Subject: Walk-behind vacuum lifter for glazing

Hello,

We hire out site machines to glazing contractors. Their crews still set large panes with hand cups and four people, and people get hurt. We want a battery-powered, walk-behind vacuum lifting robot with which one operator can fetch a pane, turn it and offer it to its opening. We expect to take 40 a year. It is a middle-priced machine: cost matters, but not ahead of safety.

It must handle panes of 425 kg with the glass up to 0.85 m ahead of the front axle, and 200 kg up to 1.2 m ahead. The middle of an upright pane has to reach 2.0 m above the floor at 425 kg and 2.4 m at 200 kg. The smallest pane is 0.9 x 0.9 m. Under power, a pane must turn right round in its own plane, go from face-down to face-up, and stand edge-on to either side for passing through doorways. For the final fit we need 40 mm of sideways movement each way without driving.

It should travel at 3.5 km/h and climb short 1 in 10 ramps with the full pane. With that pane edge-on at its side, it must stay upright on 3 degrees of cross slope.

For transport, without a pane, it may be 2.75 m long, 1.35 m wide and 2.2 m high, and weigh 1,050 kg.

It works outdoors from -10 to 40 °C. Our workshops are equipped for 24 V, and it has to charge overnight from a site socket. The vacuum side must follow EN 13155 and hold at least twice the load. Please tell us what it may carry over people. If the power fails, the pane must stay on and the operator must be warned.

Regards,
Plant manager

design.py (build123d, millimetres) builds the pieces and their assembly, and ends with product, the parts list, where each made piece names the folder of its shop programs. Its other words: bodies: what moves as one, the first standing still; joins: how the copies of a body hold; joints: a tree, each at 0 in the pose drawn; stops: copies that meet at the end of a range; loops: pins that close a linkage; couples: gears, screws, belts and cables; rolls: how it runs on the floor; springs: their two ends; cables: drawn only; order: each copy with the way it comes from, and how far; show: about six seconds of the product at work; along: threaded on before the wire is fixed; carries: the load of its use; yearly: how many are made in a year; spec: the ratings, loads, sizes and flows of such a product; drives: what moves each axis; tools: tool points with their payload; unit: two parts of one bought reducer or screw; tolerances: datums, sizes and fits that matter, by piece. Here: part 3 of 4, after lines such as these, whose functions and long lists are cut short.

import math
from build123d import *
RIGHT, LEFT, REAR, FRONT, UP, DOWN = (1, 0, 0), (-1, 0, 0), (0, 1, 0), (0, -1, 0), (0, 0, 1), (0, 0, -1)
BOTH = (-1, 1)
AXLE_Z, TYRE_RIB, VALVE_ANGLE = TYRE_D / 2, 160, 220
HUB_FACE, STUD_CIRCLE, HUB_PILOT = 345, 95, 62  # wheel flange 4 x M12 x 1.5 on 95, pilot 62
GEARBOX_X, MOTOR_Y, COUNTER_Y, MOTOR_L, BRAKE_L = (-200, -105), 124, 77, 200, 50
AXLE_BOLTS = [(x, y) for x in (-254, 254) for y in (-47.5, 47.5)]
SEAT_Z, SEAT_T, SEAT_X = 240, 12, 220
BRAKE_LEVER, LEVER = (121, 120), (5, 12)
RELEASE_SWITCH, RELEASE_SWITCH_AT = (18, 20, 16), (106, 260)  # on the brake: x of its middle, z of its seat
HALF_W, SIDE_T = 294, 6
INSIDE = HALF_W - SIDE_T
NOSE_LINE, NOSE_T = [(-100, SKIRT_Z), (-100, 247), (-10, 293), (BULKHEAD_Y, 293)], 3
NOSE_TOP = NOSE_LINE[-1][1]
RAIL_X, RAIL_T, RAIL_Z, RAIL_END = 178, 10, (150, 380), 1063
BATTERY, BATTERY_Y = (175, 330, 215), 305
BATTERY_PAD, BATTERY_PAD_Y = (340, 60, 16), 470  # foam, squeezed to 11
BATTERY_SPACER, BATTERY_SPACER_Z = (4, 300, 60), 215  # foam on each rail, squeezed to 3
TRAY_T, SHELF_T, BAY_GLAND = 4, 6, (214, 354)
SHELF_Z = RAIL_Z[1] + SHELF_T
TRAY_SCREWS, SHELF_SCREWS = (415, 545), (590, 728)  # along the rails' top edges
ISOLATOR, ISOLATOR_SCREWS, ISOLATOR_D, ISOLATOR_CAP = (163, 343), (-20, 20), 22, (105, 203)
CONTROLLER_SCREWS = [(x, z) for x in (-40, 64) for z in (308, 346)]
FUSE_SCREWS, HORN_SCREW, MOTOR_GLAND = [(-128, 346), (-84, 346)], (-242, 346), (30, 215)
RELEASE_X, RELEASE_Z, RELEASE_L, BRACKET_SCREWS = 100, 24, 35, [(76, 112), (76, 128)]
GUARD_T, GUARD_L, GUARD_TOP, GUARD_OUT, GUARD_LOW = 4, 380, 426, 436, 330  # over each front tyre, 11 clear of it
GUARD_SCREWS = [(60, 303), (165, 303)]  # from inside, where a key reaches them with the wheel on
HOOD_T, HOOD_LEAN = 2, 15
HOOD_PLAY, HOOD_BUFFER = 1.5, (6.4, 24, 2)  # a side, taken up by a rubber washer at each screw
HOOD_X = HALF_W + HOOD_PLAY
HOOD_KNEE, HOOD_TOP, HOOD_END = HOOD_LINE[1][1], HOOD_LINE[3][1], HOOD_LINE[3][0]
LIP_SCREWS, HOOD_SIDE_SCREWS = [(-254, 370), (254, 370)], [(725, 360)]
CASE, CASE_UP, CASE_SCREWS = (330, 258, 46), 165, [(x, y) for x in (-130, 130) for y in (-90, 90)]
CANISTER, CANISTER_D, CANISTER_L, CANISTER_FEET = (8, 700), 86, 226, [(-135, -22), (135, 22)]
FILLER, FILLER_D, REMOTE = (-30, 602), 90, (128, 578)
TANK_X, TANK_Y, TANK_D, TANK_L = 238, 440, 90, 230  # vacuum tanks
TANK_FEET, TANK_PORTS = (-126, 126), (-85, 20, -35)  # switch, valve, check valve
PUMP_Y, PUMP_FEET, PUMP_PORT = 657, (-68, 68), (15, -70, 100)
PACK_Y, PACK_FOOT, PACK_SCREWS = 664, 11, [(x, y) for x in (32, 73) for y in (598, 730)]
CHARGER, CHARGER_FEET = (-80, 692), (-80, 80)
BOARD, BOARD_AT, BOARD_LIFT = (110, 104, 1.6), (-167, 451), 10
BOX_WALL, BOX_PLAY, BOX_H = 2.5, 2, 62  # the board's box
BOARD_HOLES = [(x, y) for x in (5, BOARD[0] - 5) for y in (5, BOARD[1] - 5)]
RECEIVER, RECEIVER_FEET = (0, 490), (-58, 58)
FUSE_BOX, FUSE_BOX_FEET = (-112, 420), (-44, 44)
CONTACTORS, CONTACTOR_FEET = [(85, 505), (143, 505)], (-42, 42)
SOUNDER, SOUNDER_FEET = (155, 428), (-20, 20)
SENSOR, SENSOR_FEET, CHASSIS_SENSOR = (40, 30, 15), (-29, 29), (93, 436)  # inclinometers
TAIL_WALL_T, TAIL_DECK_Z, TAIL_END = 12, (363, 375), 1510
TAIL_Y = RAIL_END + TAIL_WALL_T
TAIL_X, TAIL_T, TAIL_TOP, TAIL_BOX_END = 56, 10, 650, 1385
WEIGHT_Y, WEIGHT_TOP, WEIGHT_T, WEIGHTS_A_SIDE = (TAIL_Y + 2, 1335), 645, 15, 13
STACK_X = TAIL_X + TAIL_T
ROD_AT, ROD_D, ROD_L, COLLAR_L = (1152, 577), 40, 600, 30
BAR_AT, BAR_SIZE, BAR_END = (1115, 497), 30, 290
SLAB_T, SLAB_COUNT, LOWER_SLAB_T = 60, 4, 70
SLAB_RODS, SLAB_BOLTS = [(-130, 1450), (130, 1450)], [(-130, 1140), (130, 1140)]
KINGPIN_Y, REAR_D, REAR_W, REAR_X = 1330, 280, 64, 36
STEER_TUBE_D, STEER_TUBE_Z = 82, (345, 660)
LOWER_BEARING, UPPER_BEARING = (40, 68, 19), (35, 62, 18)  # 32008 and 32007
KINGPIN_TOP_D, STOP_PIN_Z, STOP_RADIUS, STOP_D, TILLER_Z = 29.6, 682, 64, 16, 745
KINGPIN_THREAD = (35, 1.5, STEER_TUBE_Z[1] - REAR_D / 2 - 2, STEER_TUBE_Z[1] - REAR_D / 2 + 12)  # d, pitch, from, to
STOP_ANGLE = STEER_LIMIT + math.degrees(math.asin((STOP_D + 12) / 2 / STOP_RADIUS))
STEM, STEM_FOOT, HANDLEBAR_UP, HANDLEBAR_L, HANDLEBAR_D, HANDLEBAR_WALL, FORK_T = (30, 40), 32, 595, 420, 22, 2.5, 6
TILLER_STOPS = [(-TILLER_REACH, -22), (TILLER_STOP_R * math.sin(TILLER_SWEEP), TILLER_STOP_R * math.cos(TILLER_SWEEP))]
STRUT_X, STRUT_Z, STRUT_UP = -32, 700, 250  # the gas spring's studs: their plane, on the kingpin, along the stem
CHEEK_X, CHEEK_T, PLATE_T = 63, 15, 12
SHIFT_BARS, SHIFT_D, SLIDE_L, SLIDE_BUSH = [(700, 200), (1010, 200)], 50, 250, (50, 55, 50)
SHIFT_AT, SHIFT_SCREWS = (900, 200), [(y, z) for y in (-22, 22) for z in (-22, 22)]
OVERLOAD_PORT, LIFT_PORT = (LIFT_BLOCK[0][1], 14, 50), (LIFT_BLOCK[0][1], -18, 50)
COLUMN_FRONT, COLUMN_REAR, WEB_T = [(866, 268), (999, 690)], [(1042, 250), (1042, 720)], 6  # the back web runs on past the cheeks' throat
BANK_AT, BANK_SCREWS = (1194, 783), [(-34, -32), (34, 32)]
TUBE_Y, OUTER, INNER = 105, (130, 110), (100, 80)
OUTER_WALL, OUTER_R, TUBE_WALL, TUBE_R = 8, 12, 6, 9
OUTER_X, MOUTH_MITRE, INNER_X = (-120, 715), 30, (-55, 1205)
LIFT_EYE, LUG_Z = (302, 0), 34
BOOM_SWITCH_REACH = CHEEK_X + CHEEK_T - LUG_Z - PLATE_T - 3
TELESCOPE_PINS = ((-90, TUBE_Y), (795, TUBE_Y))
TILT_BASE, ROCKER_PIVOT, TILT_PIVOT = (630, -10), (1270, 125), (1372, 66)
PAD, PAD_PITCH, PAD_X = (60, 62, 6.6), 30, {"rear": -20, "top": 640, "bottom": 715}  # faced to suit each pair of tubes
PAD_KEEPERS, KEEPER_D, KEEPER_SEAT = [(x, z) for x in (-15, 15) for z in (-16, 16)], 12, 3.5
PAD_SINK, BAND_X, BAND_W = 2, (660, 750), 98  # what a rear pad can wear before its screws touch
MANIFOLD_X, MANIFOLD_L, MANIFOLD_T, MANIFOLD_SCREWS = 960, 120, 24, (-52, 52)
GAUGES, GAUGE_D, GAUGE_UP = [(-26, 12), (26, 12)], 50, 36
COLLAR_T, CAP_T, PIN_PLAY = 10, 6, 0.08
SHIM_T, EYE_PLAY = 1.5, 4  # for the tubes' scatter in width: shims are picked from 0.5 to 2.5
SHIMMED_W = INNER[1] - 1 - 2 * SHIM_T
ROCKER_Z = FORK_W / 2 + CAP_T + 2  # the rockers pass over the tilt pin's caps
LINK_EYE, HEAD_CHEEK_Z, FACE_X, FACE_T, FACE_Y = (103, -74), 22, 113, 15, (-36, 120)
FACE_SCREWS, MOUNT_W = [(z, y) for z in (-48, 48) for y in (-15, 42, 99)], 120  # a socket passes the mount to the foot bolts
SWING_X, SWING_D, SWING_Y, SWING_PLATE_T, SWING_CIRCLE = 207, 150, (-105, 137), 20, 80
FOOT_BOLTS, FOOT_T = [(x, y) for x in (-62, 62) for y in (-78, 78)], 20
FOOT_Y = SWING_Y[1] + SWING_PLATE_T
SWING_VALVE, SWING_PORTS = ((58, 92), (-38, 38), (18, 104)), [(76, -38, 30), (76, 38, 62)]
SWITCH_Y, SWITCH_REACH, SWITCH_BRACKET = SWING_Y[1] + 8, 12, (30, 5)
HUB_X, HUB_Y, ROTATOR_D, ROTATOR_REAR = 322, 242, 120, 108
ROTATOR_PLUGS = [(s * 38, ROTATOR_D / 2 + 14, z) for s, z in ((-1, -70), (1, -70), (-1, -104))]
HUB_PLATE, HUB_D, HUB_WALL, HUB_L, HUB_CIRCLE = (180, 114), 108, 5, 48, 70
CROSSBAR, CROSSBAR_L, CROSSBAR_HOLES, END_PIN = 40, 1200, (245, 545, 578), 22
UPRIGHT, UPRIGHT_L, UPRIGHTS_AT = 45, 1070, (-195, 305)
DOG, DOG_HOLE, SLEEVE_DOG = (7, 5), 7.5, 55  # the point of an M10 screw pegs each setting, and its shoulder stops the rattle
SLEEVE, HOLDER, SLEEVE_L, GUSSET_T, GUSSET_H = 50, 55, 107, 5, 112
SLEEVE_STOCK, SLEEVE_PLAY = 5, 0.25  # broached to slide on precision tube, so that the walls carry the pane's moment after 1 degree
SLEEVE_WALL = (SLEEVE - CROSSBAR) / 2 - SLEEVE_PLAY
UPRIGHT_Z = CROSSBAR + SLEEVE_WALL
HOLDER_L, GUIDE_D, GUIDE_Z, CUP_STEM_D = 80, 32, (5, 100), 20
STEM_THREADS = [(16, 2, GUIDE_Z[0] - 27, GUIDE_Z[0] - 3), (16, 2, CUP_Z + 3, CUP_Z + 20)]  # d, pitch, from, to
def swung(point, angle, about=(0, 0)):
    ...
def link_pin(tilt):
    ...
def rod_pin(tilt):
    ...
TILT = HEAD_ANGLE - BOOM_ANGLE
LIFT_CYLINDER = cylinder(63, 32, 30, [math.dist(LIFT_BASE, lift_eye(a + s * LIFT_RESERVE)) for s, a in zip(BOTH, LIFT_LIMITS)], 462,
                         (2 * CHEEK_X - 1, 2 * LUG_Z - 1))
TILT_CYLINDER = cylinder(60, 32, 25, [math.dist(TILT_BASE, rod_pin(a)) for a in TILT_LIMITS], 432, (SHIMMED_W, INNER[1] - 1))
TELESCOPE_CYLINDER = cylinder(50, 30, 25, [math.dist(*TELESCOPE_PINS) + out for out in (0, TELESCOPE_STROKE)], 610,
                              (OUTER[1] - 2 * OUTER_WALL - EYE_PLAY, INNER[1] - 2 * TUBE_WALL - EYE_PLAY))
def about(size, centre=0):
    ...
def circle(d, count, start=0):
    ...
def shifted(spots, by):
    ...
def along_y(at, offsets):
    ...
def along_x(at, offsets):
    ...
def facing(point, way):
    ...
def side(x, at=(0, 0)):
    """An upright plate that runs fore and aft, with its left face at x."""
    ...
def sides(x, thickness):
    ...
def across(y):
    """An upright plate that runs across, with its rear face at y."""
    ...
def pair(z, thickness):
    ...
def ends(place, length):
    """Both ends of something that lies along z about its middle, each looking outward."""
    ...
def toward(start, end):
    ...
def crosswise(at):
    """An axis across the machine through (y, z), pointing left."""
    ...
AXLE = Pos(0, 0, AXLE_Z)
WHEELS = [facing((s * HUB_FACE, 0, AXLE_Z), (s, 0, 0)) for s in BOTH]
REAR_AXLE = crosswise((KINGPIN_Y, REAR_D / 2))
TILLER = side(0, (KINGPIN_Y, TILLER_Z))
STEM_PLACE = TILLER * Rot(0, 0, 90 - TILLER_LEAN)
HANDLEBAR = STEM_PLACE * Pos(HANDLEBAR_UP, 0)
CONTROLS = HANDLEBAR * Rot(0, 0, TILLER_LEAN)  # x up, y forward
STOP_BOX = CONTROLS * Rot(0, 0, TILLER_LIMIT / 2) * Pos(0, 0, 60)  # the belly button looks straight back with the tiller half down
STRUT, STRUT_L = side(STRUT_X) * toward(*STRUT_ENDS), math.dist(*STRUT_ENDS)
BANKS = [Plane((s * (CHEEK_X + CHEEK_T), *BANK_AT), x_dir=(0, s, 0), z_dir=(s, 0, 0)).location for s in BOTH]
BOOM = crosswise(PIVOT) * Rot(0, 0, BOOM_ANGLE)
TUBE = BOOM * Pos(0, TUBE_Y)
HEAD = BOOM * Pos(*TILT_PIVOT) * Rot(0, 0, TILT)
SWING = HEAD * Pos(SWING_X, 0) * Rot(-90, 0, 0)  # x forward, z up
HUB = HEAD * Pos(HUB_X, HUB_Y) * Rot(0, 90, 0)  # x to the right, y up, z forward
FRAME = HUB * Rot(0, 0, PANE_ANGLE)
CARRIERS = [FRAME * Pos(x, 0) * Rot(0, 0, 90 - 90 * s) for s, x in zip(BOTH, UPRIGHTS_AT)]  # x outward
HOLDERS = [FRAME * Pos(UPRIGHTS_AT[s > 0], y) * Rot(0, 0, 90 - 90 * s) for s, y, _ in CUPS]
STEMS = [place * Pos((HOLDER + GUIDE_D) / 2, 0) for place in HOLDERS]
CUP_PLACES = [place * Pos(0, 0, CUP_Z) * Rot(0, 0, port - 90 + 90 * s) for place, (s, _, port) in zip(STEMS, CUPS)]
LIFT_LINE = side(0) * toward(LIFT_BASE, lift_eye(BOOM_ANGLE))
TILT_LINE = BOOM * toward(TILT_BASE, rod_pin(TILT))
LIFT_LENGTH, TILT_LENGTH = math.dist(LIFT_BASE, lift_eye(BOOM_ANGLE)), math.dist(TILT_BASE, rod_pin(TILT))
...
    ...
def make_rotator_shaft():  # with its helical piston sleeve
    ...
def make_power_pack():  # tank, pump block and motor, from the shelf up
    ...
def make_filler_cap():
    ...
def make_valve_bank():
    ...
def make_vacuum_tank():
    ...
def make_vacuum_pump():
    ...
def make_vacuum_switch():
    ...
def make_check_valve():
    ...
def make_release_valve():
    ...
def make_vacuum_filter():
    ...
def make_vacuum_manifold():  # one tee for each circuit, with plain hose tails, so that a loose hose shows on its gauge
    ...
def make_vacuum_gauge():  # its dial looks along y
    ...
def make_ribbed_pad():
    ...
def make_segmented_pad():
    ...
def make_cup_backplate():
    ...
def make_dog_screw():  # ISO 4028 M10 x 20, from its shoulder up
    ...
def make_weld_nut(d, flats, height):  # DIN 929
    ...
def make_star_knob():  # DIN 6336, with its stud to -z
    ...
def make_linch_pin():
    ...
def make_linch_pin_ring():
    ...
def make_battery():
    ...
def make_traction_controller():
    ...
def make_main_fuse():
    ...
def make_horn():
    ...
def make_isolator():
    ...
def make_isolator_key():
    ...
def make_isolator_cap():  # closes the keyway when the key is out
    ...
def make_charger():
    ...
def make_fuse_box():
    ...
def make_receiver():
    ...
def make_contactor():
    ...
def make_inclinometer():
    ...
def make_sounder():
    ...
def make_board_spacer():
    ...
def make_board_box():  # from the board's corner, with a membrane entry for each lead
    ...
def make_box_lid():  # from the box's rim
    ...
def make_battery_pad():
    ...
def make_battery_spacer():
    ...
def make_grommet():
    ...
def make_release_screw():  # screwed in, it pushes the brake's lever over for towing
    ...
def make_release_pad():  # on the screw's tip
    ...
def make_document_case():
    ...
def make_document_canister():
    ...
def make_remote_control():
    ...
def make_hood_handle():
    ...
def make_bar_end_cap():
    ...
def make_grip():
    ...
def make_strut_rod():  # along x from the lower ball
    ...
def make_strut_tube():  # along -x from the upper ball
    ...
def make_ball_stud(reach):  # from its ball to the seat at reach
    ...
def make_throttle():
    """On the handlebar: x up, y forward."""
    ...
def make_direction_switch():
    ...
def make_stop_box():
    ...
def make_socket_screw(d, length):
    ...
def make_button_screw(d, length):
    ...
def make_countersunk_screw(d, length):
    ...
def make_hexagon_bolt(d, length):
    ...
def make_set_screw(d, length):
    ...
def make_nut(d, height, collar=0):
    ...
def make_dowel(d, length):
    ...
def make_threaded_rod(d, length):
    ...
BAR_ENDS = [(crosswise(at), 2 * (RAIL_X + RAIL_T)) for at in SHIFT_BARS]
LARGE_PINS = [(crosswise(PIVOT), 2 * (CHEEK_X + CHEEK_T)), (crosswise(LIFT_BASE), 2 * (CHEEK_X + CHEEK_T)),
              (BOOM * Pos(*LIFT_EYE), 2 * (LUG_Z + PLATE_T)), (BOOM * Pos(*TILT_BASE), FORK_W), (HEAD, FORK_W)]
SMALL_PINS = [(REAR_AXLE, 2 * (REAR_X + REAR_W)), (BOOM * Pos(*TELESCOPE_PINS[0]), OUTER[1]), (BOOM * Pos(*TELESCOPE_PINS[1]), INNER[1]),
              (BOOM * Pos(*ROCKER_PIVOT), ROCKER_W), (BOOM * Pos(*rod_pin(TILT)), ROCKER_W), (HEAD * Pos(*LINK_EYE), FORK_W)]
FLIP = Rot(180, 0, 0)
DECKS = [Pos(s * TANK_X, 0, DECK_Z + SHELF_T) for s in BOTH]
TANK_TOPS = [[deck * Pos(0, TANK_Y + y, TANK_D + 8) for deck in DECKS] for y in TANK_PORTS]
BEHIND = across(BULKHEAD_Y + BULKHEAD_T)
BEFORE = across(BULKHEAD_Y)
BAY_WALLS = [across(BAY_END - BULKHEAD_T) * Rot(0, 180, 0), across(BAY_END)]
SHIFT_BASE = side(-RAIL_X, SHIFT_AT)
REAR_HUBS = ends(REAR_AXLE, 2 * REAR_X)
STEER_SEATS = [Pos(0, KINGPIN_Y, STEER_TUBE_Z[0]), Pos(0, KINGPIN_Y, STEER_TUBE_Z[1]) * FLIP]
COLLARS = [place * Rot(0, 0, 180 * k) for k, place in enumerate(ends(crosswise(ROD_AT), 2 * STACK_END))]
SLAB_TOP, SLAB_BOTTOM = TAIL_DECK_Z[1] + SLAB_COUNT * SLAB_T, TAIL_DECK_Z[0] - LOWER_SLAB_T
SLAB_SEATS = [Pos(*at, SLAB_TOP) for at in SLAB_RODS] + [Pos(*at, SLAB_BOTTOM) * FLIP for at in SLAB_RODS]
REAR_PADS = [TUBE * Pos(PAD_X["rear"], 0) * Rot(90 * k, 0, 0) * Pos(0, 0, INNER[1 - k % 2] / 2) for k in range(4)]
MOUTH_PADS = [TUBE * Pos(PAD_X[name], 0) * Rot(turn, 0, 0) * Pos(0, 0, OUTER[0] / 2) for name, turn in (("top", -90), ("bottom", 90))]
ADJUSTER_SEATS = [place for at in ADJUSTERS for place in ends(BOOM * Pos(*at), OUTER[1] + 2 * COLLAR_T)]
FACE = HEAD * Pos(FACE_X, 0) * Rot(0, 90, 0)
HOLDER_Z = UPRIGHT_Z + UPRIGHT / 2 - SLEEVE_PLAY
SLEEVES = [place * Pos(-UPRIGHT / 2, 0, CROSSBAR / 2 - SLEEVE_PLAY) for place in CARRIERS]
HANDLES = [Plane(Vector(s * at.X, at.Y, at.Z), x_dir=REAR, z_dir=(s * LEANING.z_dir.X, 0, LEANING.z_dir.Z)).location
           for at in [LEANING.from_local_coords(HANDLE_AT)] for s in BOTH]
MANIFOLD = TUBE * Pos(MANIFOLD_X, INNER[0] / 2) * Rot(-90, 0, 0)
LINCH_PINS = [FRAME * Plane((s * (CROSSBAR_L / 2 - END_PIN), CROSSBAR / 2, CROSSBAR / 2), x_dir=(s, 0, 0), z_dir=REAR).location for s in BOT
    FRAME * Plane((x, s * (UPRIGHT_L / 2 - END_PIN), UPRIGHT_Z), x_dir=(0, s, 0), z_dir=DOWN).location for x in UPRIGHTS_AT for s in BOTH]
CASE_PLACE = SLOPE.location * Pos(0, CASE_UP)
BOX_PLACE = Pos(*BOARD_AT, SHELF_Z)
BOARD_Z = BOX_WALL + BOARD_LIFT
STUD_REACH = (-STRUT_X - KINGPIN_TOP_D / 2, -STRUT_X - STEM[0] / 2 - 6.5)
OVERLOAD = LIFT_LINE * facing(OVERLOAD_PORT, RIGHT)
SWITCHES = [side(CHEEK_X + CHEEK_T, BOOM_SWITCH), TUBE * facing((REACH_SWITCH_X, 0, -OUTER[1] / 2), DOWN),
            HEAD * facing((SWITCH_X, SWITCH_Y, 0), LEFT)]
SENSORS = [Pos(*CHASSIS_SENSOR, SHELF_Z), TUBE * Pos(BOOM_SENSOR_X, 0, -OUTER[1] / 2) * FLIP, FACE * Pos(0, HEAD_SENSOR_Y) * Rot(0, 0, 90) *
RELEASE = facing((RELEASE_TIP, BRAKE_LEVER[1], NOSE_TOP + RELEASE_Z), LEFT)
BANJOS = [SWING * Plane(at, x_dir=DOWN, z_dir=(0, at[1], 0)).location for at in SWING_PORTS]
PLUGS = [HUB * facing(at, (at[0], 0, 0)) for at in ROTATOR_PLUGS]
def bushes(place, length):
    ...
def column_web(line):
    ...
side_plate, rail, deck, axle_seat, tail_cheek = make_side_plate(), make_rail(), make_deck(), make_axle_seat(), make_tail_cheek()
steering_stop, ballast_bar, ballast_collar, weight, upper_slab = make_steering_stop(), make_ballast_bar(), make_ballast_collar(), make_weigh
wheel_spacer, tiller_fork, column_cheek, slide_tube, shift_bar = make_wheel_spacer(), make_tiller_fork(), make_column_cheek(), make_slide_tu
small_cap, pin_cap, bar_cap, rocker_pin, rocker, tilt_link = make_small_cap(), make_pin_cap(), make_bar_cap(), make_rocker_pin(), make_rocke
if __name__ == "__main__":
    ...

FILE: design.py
    boom_lug, mouth_collar, tilt_bracket, tip_cheek, head_cheek = make_boom_lug(), make_mouth_collar(), make_tilt_bracket(), make_tip_cheek(), make_head_cheek()
    rear_pad, mouth_pad, side_pad, pad_keeper = make_rear_pad(), make_mouth_pad(), make_side_pad(), make_set_screw(KEEPER_D, 12)
    crossbar_half, upright, sleeve, front_gusset, back_gusset = make_crossbar_half(), make_upright(), make_sleeve(), make_front_gusset(), make_back_gusset()
    cup_holder, stem_guide, cup_stem, cup_spring = make_cup_holder(), make_stem_guide(), make_cup_stem(), make_cup_spring()
    bay_wall, grommet, bracket_nut, battery_spacer = make_bay_wall(), make_grommet(), make_nut(4, 3.2, 1.8), make_battery_spacer()
    tyre, rim, rear_wheel, axle_bearing, grip = make_tyre(), make_rim(), make_rear_wheel(), make_axle_bearing(), make_grip()
    battery, contactor, board_spacer, valve_bank, hood_handle = make_battery(), make_contactor(), make_board_spacer(), make_valve_bank(), make_hood_handle()
    vacuum_tank, vacuum_pump, vacuum_switch, check_valve = make_vacuum_tank(), make_vacuum_pump(), make_vacuum_switch(), make_check_valve()
    release_valve, vacuum_filter, ribbed_pad, cup_backplate = make_release_valve(), make_vacuum_filter(), make_ribbed_pad(), make_cup_backplate()
    star_knob, linch_pin, linch_pin_ring, bar_end_cap = make_star_knob(), make_linch_pin(), make_linch_pin_ring(), make_bar_end_cap()
    wheel_inner, wheel_outer = make_ring(25, 33.6, 15), make_ring(34.2, 52, 15)
    slide_bush, pivot_bush, tilt_bush = make_ring(*SLIDE_BUSH), make_ring(35, 39, 40), make_ring(30, 34, 30)
    rocker_bush, link_bush = make_ring(25, 28, 25), make_ring(25, 28, PLATE_T)
    cap_screw, pad_screw, swing_screw = make_countersunk_screw(8, 20), make_countersunk_screw(6, 12), make_countersunk_screw(12, 40)
    hub_screw, face_screw, bank_screw = make_socket_screw(12, 30), make_socket_screw(12, 35), make_socket_screw(8, 90)
    shift_screw, pack_screw, tray_screw = make_socket_screw(8, 20), make_socket_screw(5, 16), make_socket_screw(5, 16)
    panel_screw, hood_screw, foot_screw = make_button_screw(6, 16), make_button_screw(6, 10), make_button_screw(5, 8)
    canister_screw, bracket_screw, board_screw = make_button_screw(5, 16), make_button_screw(4, 12), make_button_screw(3, 6)
    axle_bolt, slab_bolt, foot_bolt = make_hexagon_bolt(12, 20), make_hexagon_bolt(10, 80), make_hexagon_bolt(16, 40)
    adjuster, dog_screw, set_screw = make_hexagon_bolt(20, 35), make_dog_screw(), make_set_screw(8, 8)
    wheel_nut, slab_nut, adjuster_nut, weld_nut = make_nut(12, 10.8), make_nut(20, 18), make_nut(20, 10), make_weld_nut(10, 17, 8)
    lock_nut, canister_nut, slab_rod, tiller_stop = make_nut(16, 14.8, 4.8), make_nut(5, 4.7, 1.5), make_threaded_rod(20, 370), make_tiller_stop()
    slab_washer, stem_washer, manifold_screw = make_ring(21, 37, 3), make_ring(17, 30, 3), make_socket_screw(6, 30)
    hood_buffer, tilt_shim, eye_shim = make_ring(*HOOD_BUFFER), make_ring(30, 42, SHIM_T), make_ring(25, 35, SHIM_T)
    vacuum_gauge, banjo, valve_plug, small_weld_nut = make_vacuum_gauge(), make_banjo(), make_valve_plug(), make_weld_nut(8, 14, 6.5)
    inclinometer = make_inclinometer()
    tyre_guard, guard_pad, guard_nut = make_tyre_guard(), make_guard_pad(), make_weld_nut(6, 11, 5)

    assembly = Compound(children=[
        BEHIND * make_bulkhead(),  # Bulkhead-1
        *[place * rail for place in sides(RAIL_X, RAIL_T)],  # Rail
        *[place * side_plate for place in sides(INSIDE, SIDE_T)],  # Side plate
        *[place * Pos(0, 0, -SHELF_T) * deck for place in DECKS],  # Deck
        *[place * Pos(TANK_X, 0) * bay_wall for place in BAY_WALLS],  # Bay wall
        *[Pos(s * (INSIDE + SEAT_X) / 2, 0, SEAT_Z) * axle_seat for s in BOTH],  # Axle seat
        Pos(0, 0, RAIL_Z[0]) * make_battery_tray(),  # Battery tray-1
        Location() * make_nose(),  # Nose-1
        across(TAIL_Y) * make_tail_wall(),  # Tail wall-1
        Pos(0, 0, TAIL_DECK_Z[0]) * make_tail_deck(),  # Tail deck-1
        *[place * tail_cheek for place in sides(TAIL_X, TAIL_T)],  # Tail cheek
        Pos(0, KINGPIN_Y, TAIL_TOP) * make_head_plate(),  # Head plate-1
        STEER_SEATS[0] * make_steering_tube(),  # Steering tube-1
        *[Pos(*swung((0, STOP_RADIUS), -s * STOP_ANGLE, (0, KINGPIN_Y)), TAIL_TOP + TAIL_T) * steering_stop for s in BOTH],  # Steering stop
        crosswise(ROD_AT) * make_ballast_rod(),  # Ballast rod-1
        *[Pos(s * STACK_X, *BAR_AT) * Rot(0, 0, 90 - 90 * s) * ballast_bar for s in BOTH],  # Ballast bar
        *[Pos(s * BAR_END, *BAR_AT) * Rot(0, 0, 90 - 90 * s) * bar_end_cap for s in BOTH],  # Bar end cap
        *[place * weight for k in range(WEIGHTS_A_SIDE) for place in sides(STACK_X + k * WEIGHT_T, WEIGHT_T)],  # Weight
        *[place * ballast_collar for place in COLLARS],  # Ballast collar
        *[place * facing((ROD_D / 2 + 8, 0, COLLAR_L / 2), RIGHT) * set_screw for place in COLLARS],  # Collar screw
        *[Pos(0, 0, TAIL_DECK_Z[1] + k * SLAB_T) * upper_slab for k in range(SLAB_COUNT)],  # Upper slab
        Pos(0, 0, SLAB_BOTTOM) * make_lower_slab(),  # Lower slab-1
        *[Pos(*at, SLAB_BOTTOM) * FLIP * slab_bolt for at in SLAB_BOLTS],  # Slab bolt
        *[Pos(*at, SLAB_TOP + 24) * slab_rod for at in SLAB_RODS],  # Slab rod
        *[place * slab_washer for place in SLAB_SEATS],  # Slab washer
        *[place * Pos(0, 0, 3) * slab_nut for place in SLAB_SEATS],  # Slab nut

        AXLE * make_transaxle(),  # Transaxle-1
        *[side(x, (0, AXLE_Z)) * axle_bearing for x in (15 - HUB_FACE, GEARBOX_X[0], GEARBOX_X[1] - 16, HUB_FACE - 31)],  # Axle bearing
        WHEELS[0] * make_short_half_shaft(),  # Short half shaft-1
        WHEELS[1] * make_long_half_shaft(),  # Long half shaft-1
        side(sum(GEARBOX_X) / 2, (0, AXLE_Z)) * make_differential(),  # Differential-1
        side(sum(GEARBOX_X) / 2, (COUNTER_Y, AXLE_Z)) * make_counter_gear(),  # Counter gear-1
        side(GEARBOX_X[1], (MOTOR_Y, AXLE_Z)) * make_traction_stator(),  # Traction stator-1
        side(GEARBOX_X[1], (MOTOR_Y, AXLE_Z)) * make_traction_rotor(),  # Traction rotor-1
        Pos(GEARBOX_X[1] + MOTOR_L, MOTOR_Y, AXLE_Z) * make_traction_brake(),  # Traction brake-1
        Pos(RELEASE_SWITCH_AT[0], BRAKE_LEVER[1], RELEASE_SWITCH_AT[1]) * make_release_switch(),  # Release switch-1
        *[Pos(*at, SEAT_Z - 8) * FLIP * axle_bolt for at in AXLE_BOLTS],  # Axle bolt
        *[place * rim for place in WHEELS],  # Rim
        *[place * tyre for place in WHEELS],  # Tyre
        *[place * Pos(*at, 4) * wheel_nut for place in WHEELS for at in circle(STUD_CIRCLE, 4, 45)],  # Wheel nut
        *[Rot(0, 0, 90 - 90 * s) * tyre_guard for s in BOTH],  # Tyre guard
        *[Rot(0, 0, 90 - 90 * s) * guard_pad for s in BOTH],  # Guard pad
        *[facing((s * (HALF_W + GUARD_T), *at), (s, 0, 0)) * guard_nut for s in BOTH for at in GUARD_SCREWS],  # Guard nut
        Pos(RELEASE_X, BRAKE_LEVER[1], NOSE_TOP) * make_release_bracket(),  # Release bracket-1
        *[Pos(*at, NOSE_TOP + NOSE_T) * bracket_screw for at in BRACKET_SCREWS],  # Bracket screw
        *[Pos(*at, NOSE_TOP - NOSE_T) * FLIP * bracket_nut for at in BRACKET_SCREWS],  # Bracket nut
        facing((RELEASE_X - NOSE_T, BRAKE_LEVER[1], NOSE_TOP + RELEASE_Z), LEFT) * small_weld_nut,  # Release nut-1
        RELEASE * Pos(0, 0, RELEASE_L) * make_release_screw(),  # Release screw-1
        RELEASE * make_release_pad(),  # Release pad-1

        REAR_AXLE * make_rear_axle(),  # Rear axle-1
        Pos(0, KINGPIN_Y, REAR_D / 2) * make_kingpin(),  # Kingpin-1
        STEER_SEATS[0] * make_cone(*LOWER_BEARING),  # Lower bearing cone-1
        STEER_SEATS[0] * make_race(*LOWER_BEARING),  # Lower bearing race-1
        STEER_SEATS[1] * make_cone(*UPPER_BEARING),  # Upper bearing cone-1
        STEER_SEATS[1] * make_race(*UPPER_BEARING),  # Upper bearing race-1
        Pos(0, KINGPIN_Y, STEER_TUBE_Z[1]) * make_slotted_nut(),  # Kingpin nut-1
        facing((0, KINGPIN_Y - 10, STOP_PIN_Z), REAR) * make_dowel(12, 80),  # Steering stop pin-1
        *[place * rear_wheel for place in REAR_HUBS],  # Rear wheel
        *[place * Pos(0, 0, z) * wheel_inner for place in REAR_HUBS for z in (0, REAR_W - 15)],  # Wheel bearing inner
        *[place * Pos(0, 0, z) * wheel_outer for place in REAR_HUBS for z in (0, REAR_W - 15)],  # Wheel bearing outer
        *[place * Pos(0, 0, 15) * wheel_spacer for place in REAR_HUBS],  # Wheel spacer
        STEM_PLACE * make_tiller_stem(),  # Tiller stem-1
        *[TILLER * place * tiller_fork for place in pair(STEM[0] / 2, FORK_T)],  # Tiller fork
        TILLER * Pos(0, 0, STEM[0] / 2 + FORK_T) * make_socket_screw(12, 60),  # Tiller bolt-1
        TILLER * Pos(0, 0, -STEM[0] / 2 - FORK_T) * FLIP * make_nut(12, 10.8, 3.6),  # Tiller nut-1
        *[TILLER * Pos(*at) * tiller_stop for at in TILLER_STOPS],  # Tiller stop
        HANDLEBAR * make_handlebar(),  # Handlebar-1
        HANDLEBAR * facing((0, -HANDLEBAR_D / 2, 0), FRONT) * dog_screw,  # Handlebar screw-1
        HANDLEBAR * facing((0, -STEM[1] / 2, 0), FRONT) * weld_nut,  # Stem nut-1
        *[place * grip for place in ends(HANDLEBAR, HANDLEBAR_L)],  # Grip
        CONTROLS * Pos(0, 0, -85) * make_throttle(),  # Throttle-1
        CONTROLS * Pos(0, 0, -41) * make_direction_switch(),  # Direction switch-1
        STOP_BOX * make_stop_box(),  # Emergency stop box-1
        STEM_PLACE * Pos(STRUT_UP, 0, -STEM[0] / 2) * FLIP * small_weld_nut,  # Stud nut-1
        STRUT * make_ball_stud(STUD_REACH[0]),  # Lower ball stud-1
        STRUT * make_strut_rod(),  # Gas spring rod-1
        STRUT * Pos(STRUT_L, 0) * make_strut_tube(),  # Gas spring tube-1
        STRUT * Pos(STRUT_L, 0) * make_ball_stud(STUD_REACH[1]),  # Upper ball stud-1

        *[Pos(s * BATTERY[0] / 2, BATTERY_Y, RAIL_Z[0] + TRAY_T) * battery for s in BOTH],  # Battery

        *[Pos(s * (RAIL_X - BATTERY_SPACER[0] / 2), BATTERY_PAD_Y, BATTERY_SPACER_Z) * battery_spacer for s in BOTH],  # Battery spacer
        BEHIND * make_traction_controller(),  # Traction controller-1
        BEHIND * make_main_fuse(),  # Main fuse-1
        BEHIND * Pos(*HORN_SCREW) * make_horn(),  # Horn-1
        BEHIND * Pos(*ISOLATOR) * make_isolator(),  # Isolator-1
        BEHIND * Pos(*ISOLATOR) * make_isolator_key(),  # Isolator key-1
        Pos(*ISOLATOR_CAP, NOSE_TOP) * make_isolator_cap(),  # Isolator cap-1
        *[BEFORE * Pos(*at) * panel_screw for at in [*CONTROLLER_SCREWS, *FUSE_SCREWS, HORN_SCREW, *along_x(ISOLATOR, ISOLATOR_SCREWS)]],  # Panel screw
        *[place * grommet for place in (BEHIND * Pos(*MOTOR_GLAND), *(wall * Pos(*BAY_GLAND) for wall in BAY_WALLS))],  # Grommet
        Pos(0, 0, RAIL_Z[1]) * make_pump_shelf(),  # Pump shelf-1
        Pos(0, 0, RAIL_Z[1]) * make_gear_tray(),  # Gear tray-1
        Pos(0, BATTERY_PAD_Y, RAIL_Z[1]) * make_battery_pad(),  # Battery pad-1
        *[Pos(s * (RAIL_X + RAIL_T / 2), y, SHELF_Z) * tray_screw for y in SHELF_SCREWS + TRAY_SCREWS for s in BOTH],  # Tray screw
        Pos(0, 0, SHELF_Z) * make_power_pack(),  # Power pack-1
        *[Pos(*at, SHELF_Z + PACK_FOOT) * pack_screw for at in PACK_SCREWS],  # Pack screw
        Pos(*CHARGER, RAIL_Z[1]) * FLIP * make_charger(),  # Charger-1
        Pos(*RECEIVER, SHELF_Z) * make_receiver(),  # Radio receiver-1
        *[Pos(*at, SHELF_Z) * contactor for at in CONTACTORS],  # Contactor
        *[Pos(*at, RAIL_Z[1] - 3) * FLIP * foot_screw for at in along_x(CHARGER, CHARGER_FEET)],  # Foot screw
        *[Pos(*at, SHELF_Z + 3) * foot_screw for at in along_y(RECEIVER, RECEIVER_FEET)],  # Foot screw
        *[Pos(*spot, SHELF_Z + 3) * foot_screw for at in CONTACTORS for spot in along_y(at, CONTACTOR_FEET)],  # Foot screw
        Pos(*FUSE_BOX, SHELF_Z) * make_fuse_box(),  # Fuse box-1
        *[Pos(*at, SHELF_Z + 3) * foot_screw for at in along_x(FUSE_BOX, FUSE_BOX_FEET)],  # Foot screw
        *[place * inclinometer for place in SENSORS],  # Inclinometer
        *[place * Pos(x, 0, 3) * foot_screw for place in SENSORS for x in SENSOR_FEET],  # Sensor screw
        Pos(*SOUNDER, SHELF_Z) * make_sounder(),  # Back-up sounder-1
        *[Pos(*at, SHELF_Z + 2) * board_screw for at in along_y(SOUNDER, SOUNDER_FEET)],  # Sounder screw
        BOX_PLACE * make_board_box(),  # Board box-1
        *[BOX_PLACE * Pos(*at, BOX_WALL) * board_spacer for at in BOARD_HOLES],  # Board spacer
        BOX_PLACE * Pos(0, 0, BOARD_Z) * make_vacuum_board(),  # Vacuum board-1
        *[BOX_PLACE * Pos(*at, BOARD_Z + BOARD[2]) * board_screw for at in BOARD_HOLES],  # Board screw
        BOX_PLACE * Pos(0, 0, BOX_H) * make_box_lid(),  # Box lid-1
        *[place * Pos(0, TANK_Y) * vacuum_tank for place in DECKS],  # Vacuum tank
        *[place * Pos(0, PUMP_Y) * vacuum_pump for place in DECKS],  # Vacuum pump
        *[place * Pos(*at, 3) * hood_screw for at in along_y((0, TANK_Y), TANK_FEET) + along_y((0, PUMP_Y), PUMP_FEET) for place in DECKS],  # Button screw
        *[place * vacuum_switch for place in TANK_TOPS[0]],  # Vacuum switch
        *[place * release_valve for place in TANK_TOPS[1]],  # Release valve
        *[place * facing((0, 20, 21), REAR) * vacuum_filter for place in TANK_TOPS[1]],  # Vacuum filter
        *[place * Rot(0, 0, -40 * s) * check_valve for s, place in zip(BOTH, TANK_TOPS[2])],  # Check valve

        Location() * make_hood_top(),  # Hood top-1
        Location() * make_left_hood_side(),  # Left hood side-1
        Location() * make_right_hood_side(),  # Right hood side-1
        across(HOOD_END) * make_hood_back(),  # Hood back-1
        *[BEFORE * Pos(*at, HOOD_T) * hood_screw for at in LIP_SCREWS],  # Button screw
        *[facing((s * (HOOD_X + HOOD_T), *at), (s, 0, 0)) * hood_screw for s in BOTH for at in HOOD_SIDE_SCREWS],  # Button screw
        *[facing((s * INSIDE, *at), (-s, 0, 0)) * panel_screw for s in BOTH for at in GUARD_SCREWS],  # Guard screw
        *[facing((s * HALF_W, *at), (s, 0, 0)) * hood_buffer for s in BOTH for at in HOOD_SIDE_SCREWS],  # Hood buffer
        *[place * hood_handle for place in HANDLES],  # Hood handle
        CASE_PLACE * make_document_case(),  # Document case-1
        *[CASE_PLACE * Pos(*at, -HOOD_T) * FLIP * foot_screw for at in CASE_SCREWS],  # Foot screw
        Pos(*CANISTER, HOOD_TOP) * make_document_canister(),  # Document canister-1
        *[Pos(*at, HOOD_TOP - HOOD_T) * FLIP * canister_screw for at in shifted(CANISTER_FEET, CANISTER)],  # Canister screw
        *[Pos(*at, HOOD_TOP + 4) * canister_nut for at in shifted(CANISTER_FEET, CANISTER)],  # Canister nut
        Pos(*FILLER, HOOD_TOP + 1) * make_filler_cap(),  # Filler cap-1
        Pos(*REMOTE, HOOD_TOP) * make_remote_control(),  # Remote control-1

        *[place * column_cheek for place in sides(CHEEK_X, CHEEK_T)],  # Column cheek
        column_web(COLUMN_FRONT) * make_column_front(),  # Column front-1
        column_web(COLUMN_REAR) * make_column_back(),  # Column back-1
        side(CHEEK_X + CHEEK_T, SHIFT_AT) * make_shift_lug(),  # Shift lug-1
        *[crosswise(at) * slide_tube for at in SHIFT_BARS],  # Slide tube
        *[place * slide_bush for at in SHIFT_BARS for place in bushes(crosswise(at), SLIDE_L)],  # Slide bush
        *[place * shift_bar for place, _ in BAR_ENDS],  # Shift bar
        SHIFT_BASE * make_shift_barrel(),  # Shift barrel-1
        SHIFT_BASE * make_shift_ram(),  # Shift ram-1
        *[SHIFT_BASE * Pos(*at, -RAIL_T) * FLIP * shift_screw for at in SHIFT_SCREWS],  # Shift screw
        side(CHEEK_X + CHEEK_T + PLATE_T, SHIFT_AT) * lock_nut,  # Lock nut-1
        *[place * valve_bank for place in BANKS],  # Valve bank
        *[place * Pos(*at, 80) * bank_screw for place in BANKS for at in BANK_SCREWS],  # Bank screw
        LIFT_LINE * make_lift_barrel(),  # Lift barrel-1
        OVERLOAD * make_overload_switch(),  # Overload switch-1
        SWITCHES[0] * make_proximity_switch(12, BOOM_SWITCH_REACH),  # Boom switch-1
        SWITCHES[1] * make_proximity_switch(18, OUTER_WALL - 0.5),  # Reach switch-1
        SWITCHES[2] * make_proximity_switch(12, SWITCH_REACH),  # Swing switch-1
        LIFT_LINE * Pos(LIFT_LENGTH, 0) * make_ram(LIFT_CYLINDER),  # Lift ram-1

        TUBE * make_outer_tube(),  # Outer tube-1
        *[BOOM * place * boom_lug for place in pair(LUG_Z, PLATE_T)],  # Boom lug
        BOOM * make_pivot_tube(),  # Pivot tube-1
        *[place * pivot_bush for place in bushes(BOOM, 2 * CHEEK_X - 1)],  # Pivot bush
        *[BOOM * place * mouth_collar for place in pair(OUTER[1] / 2, COLLAR_T)],  # Mouth collar
        TUBE * Pos(0, -OUTER[0] / 2) * Rot(90, 0, 0) * make_mouth_band(),  # Mouth band-1
        *[place * Pos(0, 0, -OUTER_WALL - PAD[2]) * mouth_pad for place in MOUTH_PADS],  # Mouth pad
        *[place * Pos(*at, 12 - OUTER_WALL - KEEPER_SEAT) * pad_keeper for place in MOUTH_PADS for at in PAD_KEEPERS],  # Pad keeper
        *[place * Pos(0, 0, -OUTER_WALL - PAD[2]) * side_pad for place in ends(TUBE, OUTER[1])],  # Side pad
        *[place * Pos(0, 0, 14) * adjuster for place in ADJUSTER_SEATS],  # Pad adjuster
        *[place * adjuster_nut for place in ADJUSTER_SEATS],  # Adjuster nut
        TUBE * make_inner_tube(),  # Inner tube-1
        TUBE * Pos(INNER_X[1], 0) * Plane.YZ.location * make_tube_end(),  # Tube end-1
        *[place * rear_pad for place in REAR_PADS],  # Rear pad
        *[place * Pos(x, 0, PAD[2] - PAD_SINK) * pad_screw for place in REAR_PADS for x in about(PAD_PITCH)],  # Pad screw
        *[BOOM * place * tilt_bracket for place in pair(INNER[1] / 2, PLATE_T)],  # Tilt bracket
        *[BOOM * place * tip_cheek for place in pair(INNER[1] / 2, PLATE_T)],  # Tip cheek
        BOOM * Pos(*ROCKER_PIVOT) * make_rocker_tube(),  # Rocker tube-1
        MANIFOLD * make_vacuum_manifold(),  # Vacuum manifold-1
        *[MANIFOLD * Pos(x, 0, MANIFOLD_T) * manifold_screw for x in MANIFOLD_SCREWS],  # Manifold screw
        *[MANIFOLD * Pos(*at, MANIFOLD_T) * vacuum_gauge for at in GAUGES],  # Vacuum gauge
        BOOM * Pos(*TELESCOPE_PINS[0]) * make_telescope_barrel(),  # Telescope barrel-1
        BOOM * Pos(*TELESCOPE_PINS[1]) * make_ram(TELESCOPE_CYLINDER),  # Telescope ram-1
        TILT_LINE * make_barrel(TILT_CYLINDER),  # Tilt barrel-1
        TILT_LINE * Pos(TILT_LENGTH, 0) * make_ram(TILT_CYLINDER),  # Tilt ram-1
        *[place * eye_shim for place in ends(BOOM * Pos(*TILT_BASE), INNER[1] - 2 * SHIM_T)],  # Eye shim
        *[BOOM * toward(ROCKER_PIVOT, rod_pin(TILT)) * place * rocker for place in pair(ROCKER_Z, PLATE_T)],  # Rocker
        *[BOOM * toward(rod_pin(TILT), link_pin(TILT)) * place * tilt_link for place in pair(INNER[1] / 2, PLATE_T)],  # Tilt link
        *[BOOM * Pos(*rod_pin(TILT)) * place * link_bush for place in pair(INNER[1] / 2, PLATE_T)],  # Link bush
        *[place * rocker_bush for place in bushes(BOOM * Pos(*ROCKER_PIVOT), 2 * ROCKER_Z - 1) + bushes(HEAD * Pos(*LINK_EYE), INNER[1] - 1)],  # Rocker bush

        LARGE_PINS[0][0] * make_pivot_pin(),  # Pivot pin-1
        LARGE_PINS[1][0] * make_lift_base_pin(),  # Lift base pin-1
        LARGE_PINS[2][0] * make_lift_eye_pin(),  # Lift eye pin-1
        LARGE_PINS[3][0] * make_tilt_base_pin(),  # Tilt base pin-1
        LARGE_PINS[4][0] * make_tilt_pin(),  # Tilt pin-1
        SMALL_PINS[1][0] * make_telescope_base_pin(),  # Telescope base pin-1
        SMALL_PINS[2][0] * make_telescope_eye_pin(),  # Telescope eye pin-1
        *[place * rocker_pin for place, _ in SMALL_PINS[3:5]],  # Rocker pin
        SMALL_PINS[5][0] * make_link_pin(),  # Link pin-1
        *[end * bar_cap for seat in BAR_ENDS for end in ends(*seat)],  # Bar cap
        *[end * pin_cap for seat in LARGE_PINS for end in ends(*seat)],  # Pin cap
        *[end * small_cap for seat in SMALL_PINS for end in ends(*seat)],  # Small cap
        *[end * Pos(0, 0, CAP_T - 0.04) * cap_screw for seat in BAR_ENDS + LARGE_PINS + SMALL_PINS for end in ends(*seat)],  # Cap screw

        FACE * make_head_face(),  # Head face-1
        *[HEAD * place * head_cheek for place in pair(HEAD_CHEEK_Z, PLATE_T)],  # Head cheek
        HEAD * make_switch_bracket(),  # Switch bracket-1
        HEAD * make_tilt_tube(),  # Tilt tube-1
        HEAD * Pos(*LINK_EYE) * make_link_tube(),  # Link tube-1
        *[place * tilt_bush for place in bushes(HEAD, SHIMMED_W)],  # Tilt bush
        *[place * tilt_shim for place in ends(HEAD, INNER[1] - 2 * SHIM_T)],  # Tilt shim
        *[FACE * Pos(*at) * FLIP * face_screw for at in FACE_SCREWS],  # Face screw
        SWING * make_swing_housing(),  # Swing housing-1
        SWING * make_swing_shaft(),  # Swing shaft-1
        *[place * banjo for place in BANJOS],  # Banjo
        SWING * Pos(0, 0, SWING_Y[1]) * make_swing_plate(),  # Swing plate-1
        *[SWING * Pos(*at, FOOT_Y - 0.16) * swing_screw for at in circle(SWING_CIRCLE, 8, 22.5)],  # Swing screw
        *[SWING * Pos(*at, SWING_Y[1]) * FLIP * foot_bolt for at in FOOT_BOLTS],  # Foot bolt
        HUB * make_rotator_housing(),  # Rotator housing-1
        *[place * valve_plug for place in PLUGS],  # Valve plug
        FRAME * make_rotator_shaft(),  # Rotator shaft-1

        FRAME * Pos(0, 0, -PLATE_T) * make_hub_plate(),  # Hub plate-1
        FRAME * make_hub_ring(),  # Hub ring-1
        *[FRAME * Pos(*at) * hub_screw for at in circle(HUB_CIRCLE, 8, 22.5)],  # Hub screw
        *[FRAME * Rot(0, 0, 90 - 90 * s) * Pos(0, 0, CROSSBAR / 2) * crossbar_half for s in BOTH],  # Crossbar half
        *[place * sleeve for place in SLEEVES],  # Sleeve
        *[place * Pos(SLEEVE_DOG, 0, -SLEEVE_WALL - 2 * SLEEVE_PLAY) * FLIP * weld_nut for place in CARRIERS],  # Sleeve nut
        *[place * Pos(SLEEVE_DOG, 0) * FLIP * dog_screw for place in CARRIERS],  # Sleeve screw
        *[place * Pos(0, 0, UPRIGHT_Z + UPRIGHT / 2) * Rot(0, 0, 90) * upright for place in CARRIERS],  # Upright
        *[place * Pos(-UPRIGHT / 2, 0, UPRIGHT_Z - GUSSET_T / 2) * Rot(turn, 0, 0) * Pos(0, 0, -GUSSET_T / 2) * front_gusset for place in CARRIERS for turn in (0, 180)],  # Front gusset
        *[place * Pos(-UPRIGHT / 2 - GUSSET_T, 0) * Plane.YZ.location * back_gusset for place in CARRIERS],  # Back gusset
        *[place * Pos(0, 0, HOLDER_Z) * Rot(0, 0, 90) * cup_holder for place in HOLDERS],  # Cup holder
        *[place * Pos(0, 0, HOLDER_Z - HOLDER / 2) * FLIP * weld_nut for place in HOLDERS],  # Weld nut
        *[place * Pos(0, 0, UPRIGHT_Z - 25) * FLIP * star_knob for place in HOLDERS],  # Star knob
        *[place * stem_guide for place in STEMS],  # Stem guide
        *[place * cup_stem for place in STEMS],  # Cup stem
        *[place * Pos(0, 0, GUIDE_Z[1]) * cup_spring for place in STEMS],  # Cup spring
        *[place * Pos(0, 0, GUIDE_Z[0]) * FLIP * stem_washer for place in STEMS],  # Stem washer
        *[place * Pos(0, 0, GUIDE_Z[0] - 3) * FLIP * lock_nut for place in STEMS],  # Lock nut
        *[place * cup_backplate for place in CUP_PLACES],  # Cup backplate
        CUP_PLACES[0] * make_segmented_pad(),  # Segmented cup pad-1
        *[place * ribbed_pad for place in CUP_PLACES[1:]],  # Ribbed cup pad
        *[place * linch_pin for place in LINCH_PINS],  # Linch pin
        *[place * linch_pin_ring for place in LINCH_PINS],  # Linch pin ring
    ])


# ---------------------------------------------------------------- product

def copies(name, first, last=None):
    """Name-1 to Name-first, or Name-first to Name-last."""
    return [f"{name}-{k}" for k in (range(first, last + 1) if last else range(1, first + 1))]


def one(*names):
    return [f"{name}-1" for name in names]


def two(*names):
    return [copy for name in names for copy in copies(name, 2)]


def point(place, *local):
    return [round(v, 3) for v in (place * Pos(*local)).position]


def way(place, local=UP):
    return [round(v, 6) for v in (place * Pos(*local)).position - place.position]


def made(material, finish, *names, **more):
    return {name: {"folder": name.lower().replace(" ", "_"), "material": material, "finish": finish, **more} for name in names}


def bought(name, grams, finish, material="steel", **more):
    return {"bought": name, "grams": grams, "finish": finish, "material": material, **more}


def thread(d, pitch, start, end, male=False):
    return {"male": male, "d": d, "pitch": pitch, "from": list(start), "to": list(end)}


def tapped(d, pitch, spots, z0, z1, male=False):
    return [thread(d, pitch, (*at, z0), (*at, z1), male) for at in spots]


def turned_threads(*sizes):
    return [thread(d, pitch, (0, 0, z0), (0, 0, z1), True) for d, pitch, z0, z1 in sizes]


def joined(kind, first, *others):
    return [[first, other, kind] for other in others]


def paired(kind, firsts, seconds):
    return [[a, b, kind] for a, b in zip(firsts, seconds)]


def put(names, start=UP, travel=300, **more):
    return {"put": [names] if isinstance(names, str) else names, "from": list(start), "travel": travel, **more}


def each(names, starts, travel=100):
    return [put(name, start, travel) for name, start in zip(names, starts)]


def group(name, start, travel, *steps):
    return [{"group": name, "steps": list(steps)}, put("@" + name, start, travel)]


SIDEWAYS = (LEFT, RIGHT)
CAPS = copies("Bar cap", 4) + copies("Pin cap", 10) + copies("Small cap", 12)


def caps(*pins):
    """The caps and screws of these pins, numbered from the shift bars on."""
    return [name for k in pins for name in CAPS[2 * k - 2:2 * k] + copies("Cap screw", 2 * k - 1, 2 * k)]


def capped(k):
    return each(caps(k), SIDEWAYS * 2, 40)


def slid_in(pad, outward):
    """A pad is laid on the inner tube, which is drawn out for it, and pushed into the mouth."""
    drawn = [name for name in bodies["inner boom"] if name not in one("Tilt base pin", "Tilt pin") + two("Eye shim", "Tilt shim") + caps(6, 7)]
    return {"put": [pad], "path": [[230 * v for v in BOOM_OUT], [200 * v for v in outward]], "aside": {name: [260 * v for v in BOOM_OUT] for name in drawn}}


S355, S235, PIN_STEEL = "structural steel S355", "mild steel S235", "alloy steel 42CrMo4"
ORANGE, BLACK, ZINC, RUBBER, RED = "#f47a20 paint", "#2a2b2e paint", "zinc steel", "black rubber", "#c8243a plastic"
AXLE_UNIT = "transaxle: 24 V 1200 W DC motor, 10 N m brake with release switch, reducer 32:1 with differential, axle load 1400 kg"
WHEEL_UNIT, CUP_UNIT = "wheel 4.00-8 8 PR on a 2.50-8 steel rim, foam filled, 900 kg", "suction cup 322 with backplate, M16"
LIFT_UNIT = "hydraulic cylinder 63/32, 160 bar, with counterbalance valve and hand lowering screw"
TILT_UNIT = "hydraulic cylinder 60/32, 160 bar, with counterbalance valve"
TELESCOPE_UNIT = "hydraulic cylinder 50/30 x 500, 160 bar, with counterbalance valve"
SHIFT_UNIT = "hydraulic cylinder 40/20 x 100, 160 bar, with pilot check valve"
SWING_UNIT = "hydraulic helical rotary actuator 180 deg, 2000 N m, with counterbalance valve"
ROTATOR_UNIT = "hydraulic helical rotary actuator 360 deg, 600 N m, with counterbalance valve"
ISOLATOR_UNIT = "battery isolator switch 24 V 250 A with a second pole of 20 A, key and dust cap"
STRUT_UNIT = "gas spring 18/8, stroke 60, 600 N, with ball studs M8"
BOX_UNIT = "electronics box IP65 120 x 115 x 65 with sealed snap-on lid, membrane cable entries and vent"
LINCH_UNIT = "linch pin 8 x 64 with spring ring clip"
BEARING_UNIT = "sealed deep groove ball bearing 6205-2RS"
G_QUARTER = (13.2, 1.337)
NIPPLE = tapped(*G_QUARTER, [(0, 0)], 0, -9, True)
STUDS = tapped(12, 1.5, circle(STUD_CIRCLE, 4, 45), 0, 22, True)
BOOM_OUT, BOOM_UP = way(BOOM, RIGHT), way(BOOM, REAR)
BOOM_IN, BOOM_DOWN = way(BOOM, LEFT), way(BOOM, FRONT)
FORWARD, BACKWARD, HEAD_UP, HEAD_DOWN = way(HUB), way(HUB, DOWN), way(SWING), way(SWING, DOWN)
OUTWARD = [way(place, RIGHT) for place in CARRIERS]
TRANSAXLE = one("Transaxle", "Short half shaft", "Long half shaft", "Differential", "Counter gear", "Traction stator", "Traction rotor",
                "Traction brake", "Release switch") + copies("Axle bearing", 4)
PADS = ["Segmented cup pad-1"] + copies("Ribbed cup pad", 3)
HOOD_SIDES = one("Left hood side", "Right hood side")

pieces = {
    **made(S355, ORANGE, "Bulkhead", "Rail", "Side plate", "Deck", "Axle seat", "Tail wall", "Tail deck", "Tail cheek", "Head plate",
           "Steering tube", "Steering stop", "Ballast bar", "Column cheek", "Column front", "Column back", "Shift lug", "Slide tube",
           "Tiller stem", "Tiller fork", "Tiller stop", "Bay wall", "Ballast rod"),
    **made(S235, ORANGE, "Nose", "Battery tray", "Tyre guard"),
    **made("steel DC01", ORANGE, "Hood top", "Left hood side", "Right hood side", "Hood back"),
    **made(S355, BLACK, "Outer tube", "Boom lug", "Pivot tube", "Mouth collar", "Mouth band", "Inner tube", "Tube end", "Tilt bracket", "Tip cheek",
           "Rocker tube", "Rocker", "Tilt link", "Head face", "Head cheek", "Tilt tube", "Link tube", "Handlebar"),
    **made(S235, BLACK, "Switch bracket"),
    **made(S235, "grey paint", "Upper slab", "Lower slab"),
    **made(S235, ZINC, "Weight", "Pump shelf", "Gear tray", "Release bracket"),
    **made(S355, ZINC, "Rear axle", "Swing plate", "Hub plate", "Hub ring", "Crossbar half", "Upright", "Sleeve", "Front gusset", "Back gusset",
           "Cup holder", "Stem guide"),
    **made(S355, ZINC, "Kingpin", threads=turned_threads(KINGPIN_THREAD)),
    **made("free-cutting steel 11SMnPb30", ZINC, "Ballast collar", "Wheel spacer", "Small cap", "Pin cap", "Bar cap"),
    **made("hardened shaft steel", "chrome", "Shift bar"),
    **made(PIN_STEEL, "chrome", "Pivot pin", "Lift base pin", "Lift eye pin", "Telescope base pin", "Telescope eye pin",
           "Tilt base pin", "Tilt pin", "Rocker pin", "Link pin"),
    **made(PIN_STEEL, ZINC, "Cup stem", threads=turned_threads(*STEM_THREADS)),
    **made("stainless steel 304", "stainless steel", "Cup spring"),
    **made("acetal (POM)", "black plastic", "Rear pad", "Mouth pad", "Side pad"),
    **made("FR4", "green plastic", "Vacuum board"),

    "Transaxle": bought(AXLE_UNIT, 7500, BLACK, "aluminium"),
    "Axle bearing": bought(AXLE_UNIT, 200, "steel"),
    "Short half shaft": bought(AXLE_UNIT, 2300, BLACK, threads=STUDS),
    "Long half shaft": bought(AXLE_UNIT, 4000, BLACK, threads=STUDS),
    "Differential": bought(AXLE_UNIT, 2600, "steel"),
    "Counter gear": bought(AXLE_UNIT, 800, "steel"),
    "Traction stator": bought(AXLE_UNIT, 6000, BLACK),
    "Traction rotor": bought(AXLE_UNIT, 5000, "copper"),
    "Traction brake": bought(AXLE_UNIT, 1900, ZINC),
    "Release switch": bought(AXLE_UNIT, 12, "black plastic", "PA6"),
    "Tyre": bought(WHEEL_UNIT, 5500, "#3a3836 rubber", "rubber"),
    "Rim": bought(WHEEL_UNIT, 2300, "#b4b8bc paint"),
    "Rear wheel": bought("heavy-duty polyurethane wheel 280 x 64 on a steel centre, 1200 kg", 8000, RUBBER, "steel"),
    "Wheel bearing inner": bought(BEARING_UNIT, 45, "steel"), "Wheel bearing outer": bought(BEARING_UNIT, 85, "steel"),
    "Lower bearing cone": bought("sealed taper roller bearing 32008", 180, "steel"), "Lower bearing race": bought("sealed taper roller bearing 32008", 90, "steel"),
    "Upper bearing cone": bought("sealed taper roller bearing 32007", 150, "steel"), "Upper bearing race": bought("sealed taper roller bearing 32007", 75, "steel"),
    "Kingpin nut": bought("self-locking slotted nut KM7, M35x1.5", 55, ZINC, threads=tapped(35, 1.5, [(0, 0)], 0, 8)),
    "Steering stop pin": bought("hardened dowel pin ISO 8734 12 x 80", 70, "steel"),
    "Gas spring rod": bought(STRUT_UNIT, 50, "chrome"), "Gas spring tube": bought(STRUT_UNIT, 90, BLACK),
    **{name: bought(STRUT_UNIT, 15, ZINC, threads=tapped(8, 1.25, [(0, 0)], reach, reach + 10, True))
       for name, reach in zip(("Lower ball stud", "Upper ball stud"), STUD_REACH)},
    "Tilt shim": bought("shim ring DIN 988 30 x 42 x 1.5", 8, "steel"), "Eye shim": bought("shim ring DIN 988 25 x 35 x 1.5", 6, "steel"),
    "Slide bush": bought("PTFE-lined bronze bush 50 x 55 x 50", 175, "bronze", "bronze"),
    "Pivot bush": bought("PTFE-lined bronze bush 35 x 39 x 40", 80, "bronze", "bronze"),
    "Tilt bush": bought("PTFE-lined bronze bush 30 x 34 x 30", 52, "bronze", "bronze"),
    "Rocker bush": bought("PTFE-lined bronze bush 25 x 28 x 25", 27, "bronze", "bronze"),
    "Link bush": bought("PTFE-lined bronze bush 25 x 28 x 12", 13, "bronze", "bronze"),

    "Lift barrel": bought(LIFT_UNIT, 7200, BLACK, threads=[thread(*G_QUARTER, OVERLOAD_PORT, (OVERLOAD_PORT[0] - 11, *OVERLOAD_PORT[1:]))]),
    "Lift ram": bought(LIFT_UNIT, 3900, "chrome"),
    "Tilt barrel": bought(TILT_UNIT, 6000, BLACK), "Tilt ram": bought(TILT_UNIT, 3100, "chrome"),
    "Telescope barrel": bought(TELESCOPE_UNIT, 6700, BLACK), "Telescope ram": bought(TELESCOPE_UNIT, 5600, "chrome"),
    "Shift barrel": bought(SHIFT_UNIT, 2000, BLACK, threads=tapped(8, 1.25, SHIFT_SCREWS, 0, 14)),
    "Shift ram": bought(SHIFT_UNIT, 750, "chrome", threads=tapped(16, 2, [(0, 0)], RAIL_X + CHEEK_X + CHEEK_T, RAIL_X + CHEEK_X + CHEEK_T + PLATE_T + 22, True)),
    "Swing housing": bought(SWING_UNIT, 14000, BLACK, threads=[
        *(thread(12, 1.75, (FACE_X + FACE_T - SWING_X, y, z), (FACE_X + FACE_T - SWING_X + 23, y, z)) for y, z in FACE_SCREWS),
        *(thread(*G_QUARTER, (x, y, z), (x, y - math.copysign(11, y), z)) for x, y, z in SWING_PORTS)]),
    "Swing shaft": bought(SWING_UNIT, 11000, "steel", threads=tapped(12, 1.75, circle(SWING_CIRCLE, 8, 22.5), SWING_Y[1], SWING_Y[1] - 24)),

    "Rotator housing": bought(ROTATOR_UNIT, 10500, BLACK, threads=[
        *(thread(16, 2, (x, FOOT_Y - HUB_Y, SWING_X - HUB_X + z), (x, FOOT_Y - HUB_Y + FOOT_T, SWING_X - HUB_X + z)) for z, x in FOOT_BOLTS),
        *(thread(*G_QUARTER, (x, y, z), (x - math.copysign(11, x), y, z)) for x, y, z in ROTATOR_PLUGS)]),
    "Banjo": bought("banjo hose end G1/4 with bolt and ferrule", 80, ZINC, threads=NIPPLE),
    "Valve plug": bought("screw-in valve cartridge G1/4", 55, ZINC, threads=NIPPLE),
    "Rotator shaft": bought(ROTATOR_UNIT, 6500, "steel", threads=tapped(12, 1.75, circle(HUB_CIRCLE, 8, 22.5), -PLATE_T, -PLATE_T - 22)),
    "Power pack": bought("hydraulic power pack 24 V 2000 W, 160 bar, with 3 l tank and relief valve", 14000, "dark grey paint",
                         threads=tapped(42, 2, [FILLER], 150, 170, True)),
    "Filler cap": bought("filler and breather cap M42x2", 120, "black plastic", "PA6", threads=tapped(42, 2, [(0, 0)], 0, 44)),
    "Valve bank": bought("hydraulic valve bank, three 4/3 solenoid sections 24 V with flow controls", 2600, BLACK, "aluminium"),

    "Vacuum tank": bought("vacuum tank 1.1 l, three ports G1/4", 700, "aluminium", "aluminium",
                          threads=tapped(*G_QUARTER, along_y((0, 0), TANK_PORTS), TANK_D + 8, TANK_D - 3)),
    "Vacuum pump": bought("diaphragm vacuum pump 24 V 3 A, 30 l/min", 1500, "aluminium", "aluminium"),
    "Vacuum switch": bought("vacuum switch -0.8 bar, G1/4", 60, "brass", "brass", threads=NIPPLE),
    "Check valve": bought("check valve G1/4", 50, "brass", "brass", threads=NIPPLE),
    "Release valve": bought("3/2 solenoid vacuum valve 24 V 0.4 A, holds without power, G1/4", 220, "black plastic", "aluminium",
                            threads=[*NIPPLE, thread(*G_QUARTER, (0, 20, 21), (0, 10, 21))]),
    "Vacuum filter": bought("in-line vacuum filter and water trap G1/4", 40, "clear", "PC", threads=NIPPLE),
    "Vacuum manifold": bought("two-circuit vacuum manifold with hose tails and gauge ports G1/4", 350, "aluminium", "aluminium",
                              threads=tapped(*G_QUARTER, GAUGES, MANIFOLD_T, MANIFOLD_T - 11)),
    "Vacuum gauge": bought("vacuum gauge 50, IP65, G1/4, with a contact that closes at -0.7 bar", 120, "stainless steel", "stainless steel", threads=NIPPLE),
    "Cup backplate": bought(CUP_UNIT, 1600, "aluminium", "aluminium", threads=tapped(16, 2, [(0, 0)], 0, 23)),
    "Ribbed cup pad": bought(CUP_UNIT, 750, "#37383d rubber", "rubber EPDM"),
    "Segmented cup pad": bought(CUP_UNIT, 750, "#37383d rubber", "rubber EPDM"),
    "Star knob": bought("star knob DIN 6336 with dog-point stud M10x30", 45, "black plastic", threads=tapped(10, 1.5, [(0, 0)], 0, -25, True)),
    **dict.fromkeys(("Weld nut", "Sleeve nut", "Stem nut"), bought("weld nut DIN 929 M10", 10, ZINC, threads=tapped(10, 1.5, [(0, 0)], 0, 8))),
    **dict.fromkeys(("Sleeve screw", "Handlebar screw"),
                    bought("dog-point set screw ISO 4028 M10x20 with locking patch", 8, ZINC, threads=tapped(10, 1.5, [(0, 0)], 15, 0, True))),
    "Linch pin": bought(LINCH_UNIT, 38, ZINC), "Linch pin ring": bought(LINCH_UNIT, 8, ZINC, "spring steel", flexible=True),

    "Battery": bought("AGM battery 12 V 100 Ah", 30000, "dark grey plastic", "PP"),
    "Traction controller": bought("DC traction controller 24 V 110 A with brake output", 600, "aluminium", "aluminium", threads=tapped(6, 1, CONTROLLER_SCREWS, 0, -10)),
    "Main fuse": bought("fuse 200 A in a covered holder", 120, "black plastic", "PA6", threads=tapped(6, 1, FUSE_SCREWS, 0, -10)),
    "Fuse box": bought("covered fuse box with minus bar and blade fuses 15, 15 and 7.5 A", 90, "black plastic", "PA6"),
    "Overload switch": bought("electronic hydraulic pressure switch G1/4, 24 V, 4 to 20 mA for 250 bar and an output that opens above 125", 120, ZINC, threads=NIPPLE),
    **{name: bought(f"inductive proximity switch M{d}x1, range {gap}, 24 V, IP67, with lock nut", 3 * d, "stainless steel", "stainless steel",
                    threads=tapped(d, 1, [(0, 0)], 0, -reach, True))
       for name, d, gap, reach in (("Boom switch", 12, 6, BOOM_SWITCH_REACH), ("Reach switch", 18, 12, OUTER_WALL - 0.5), ("Swing switch", 12, 4, SWITCH_REACH))},
    "Inclinometer": bought("two-axis inclination sensor 360 deg, 0.3 deg, CAN, 24 V, IP67", 50, "black plastic", "PA6"),
    "Back-up sounder": bought("piezo sounder 2 to 5 V, 5 mA, 90 dB, with flange", 8, "black plastic", "ABS"),
    "Board box": bought(BOX_UNIT, 130, "grey plastic", "PC"), "Box lid": bought(BOX_UNIT, 50, "grey plastic", "PC"),
    "Battery pad": bought("self-adhesive EPDM foam strip 60 x 16, 340 long", 45, RUBBER, "foam"),
    "Battery spacer": bought("self-adhesive EPDM foam strip 60 x 4, 300 long", 10, RUBBER, "foam"),
    "Guard pad": bought("self-adhesive EPDM foam strip 230 x 8, 380 long", 100, RUBBER, "foam"),
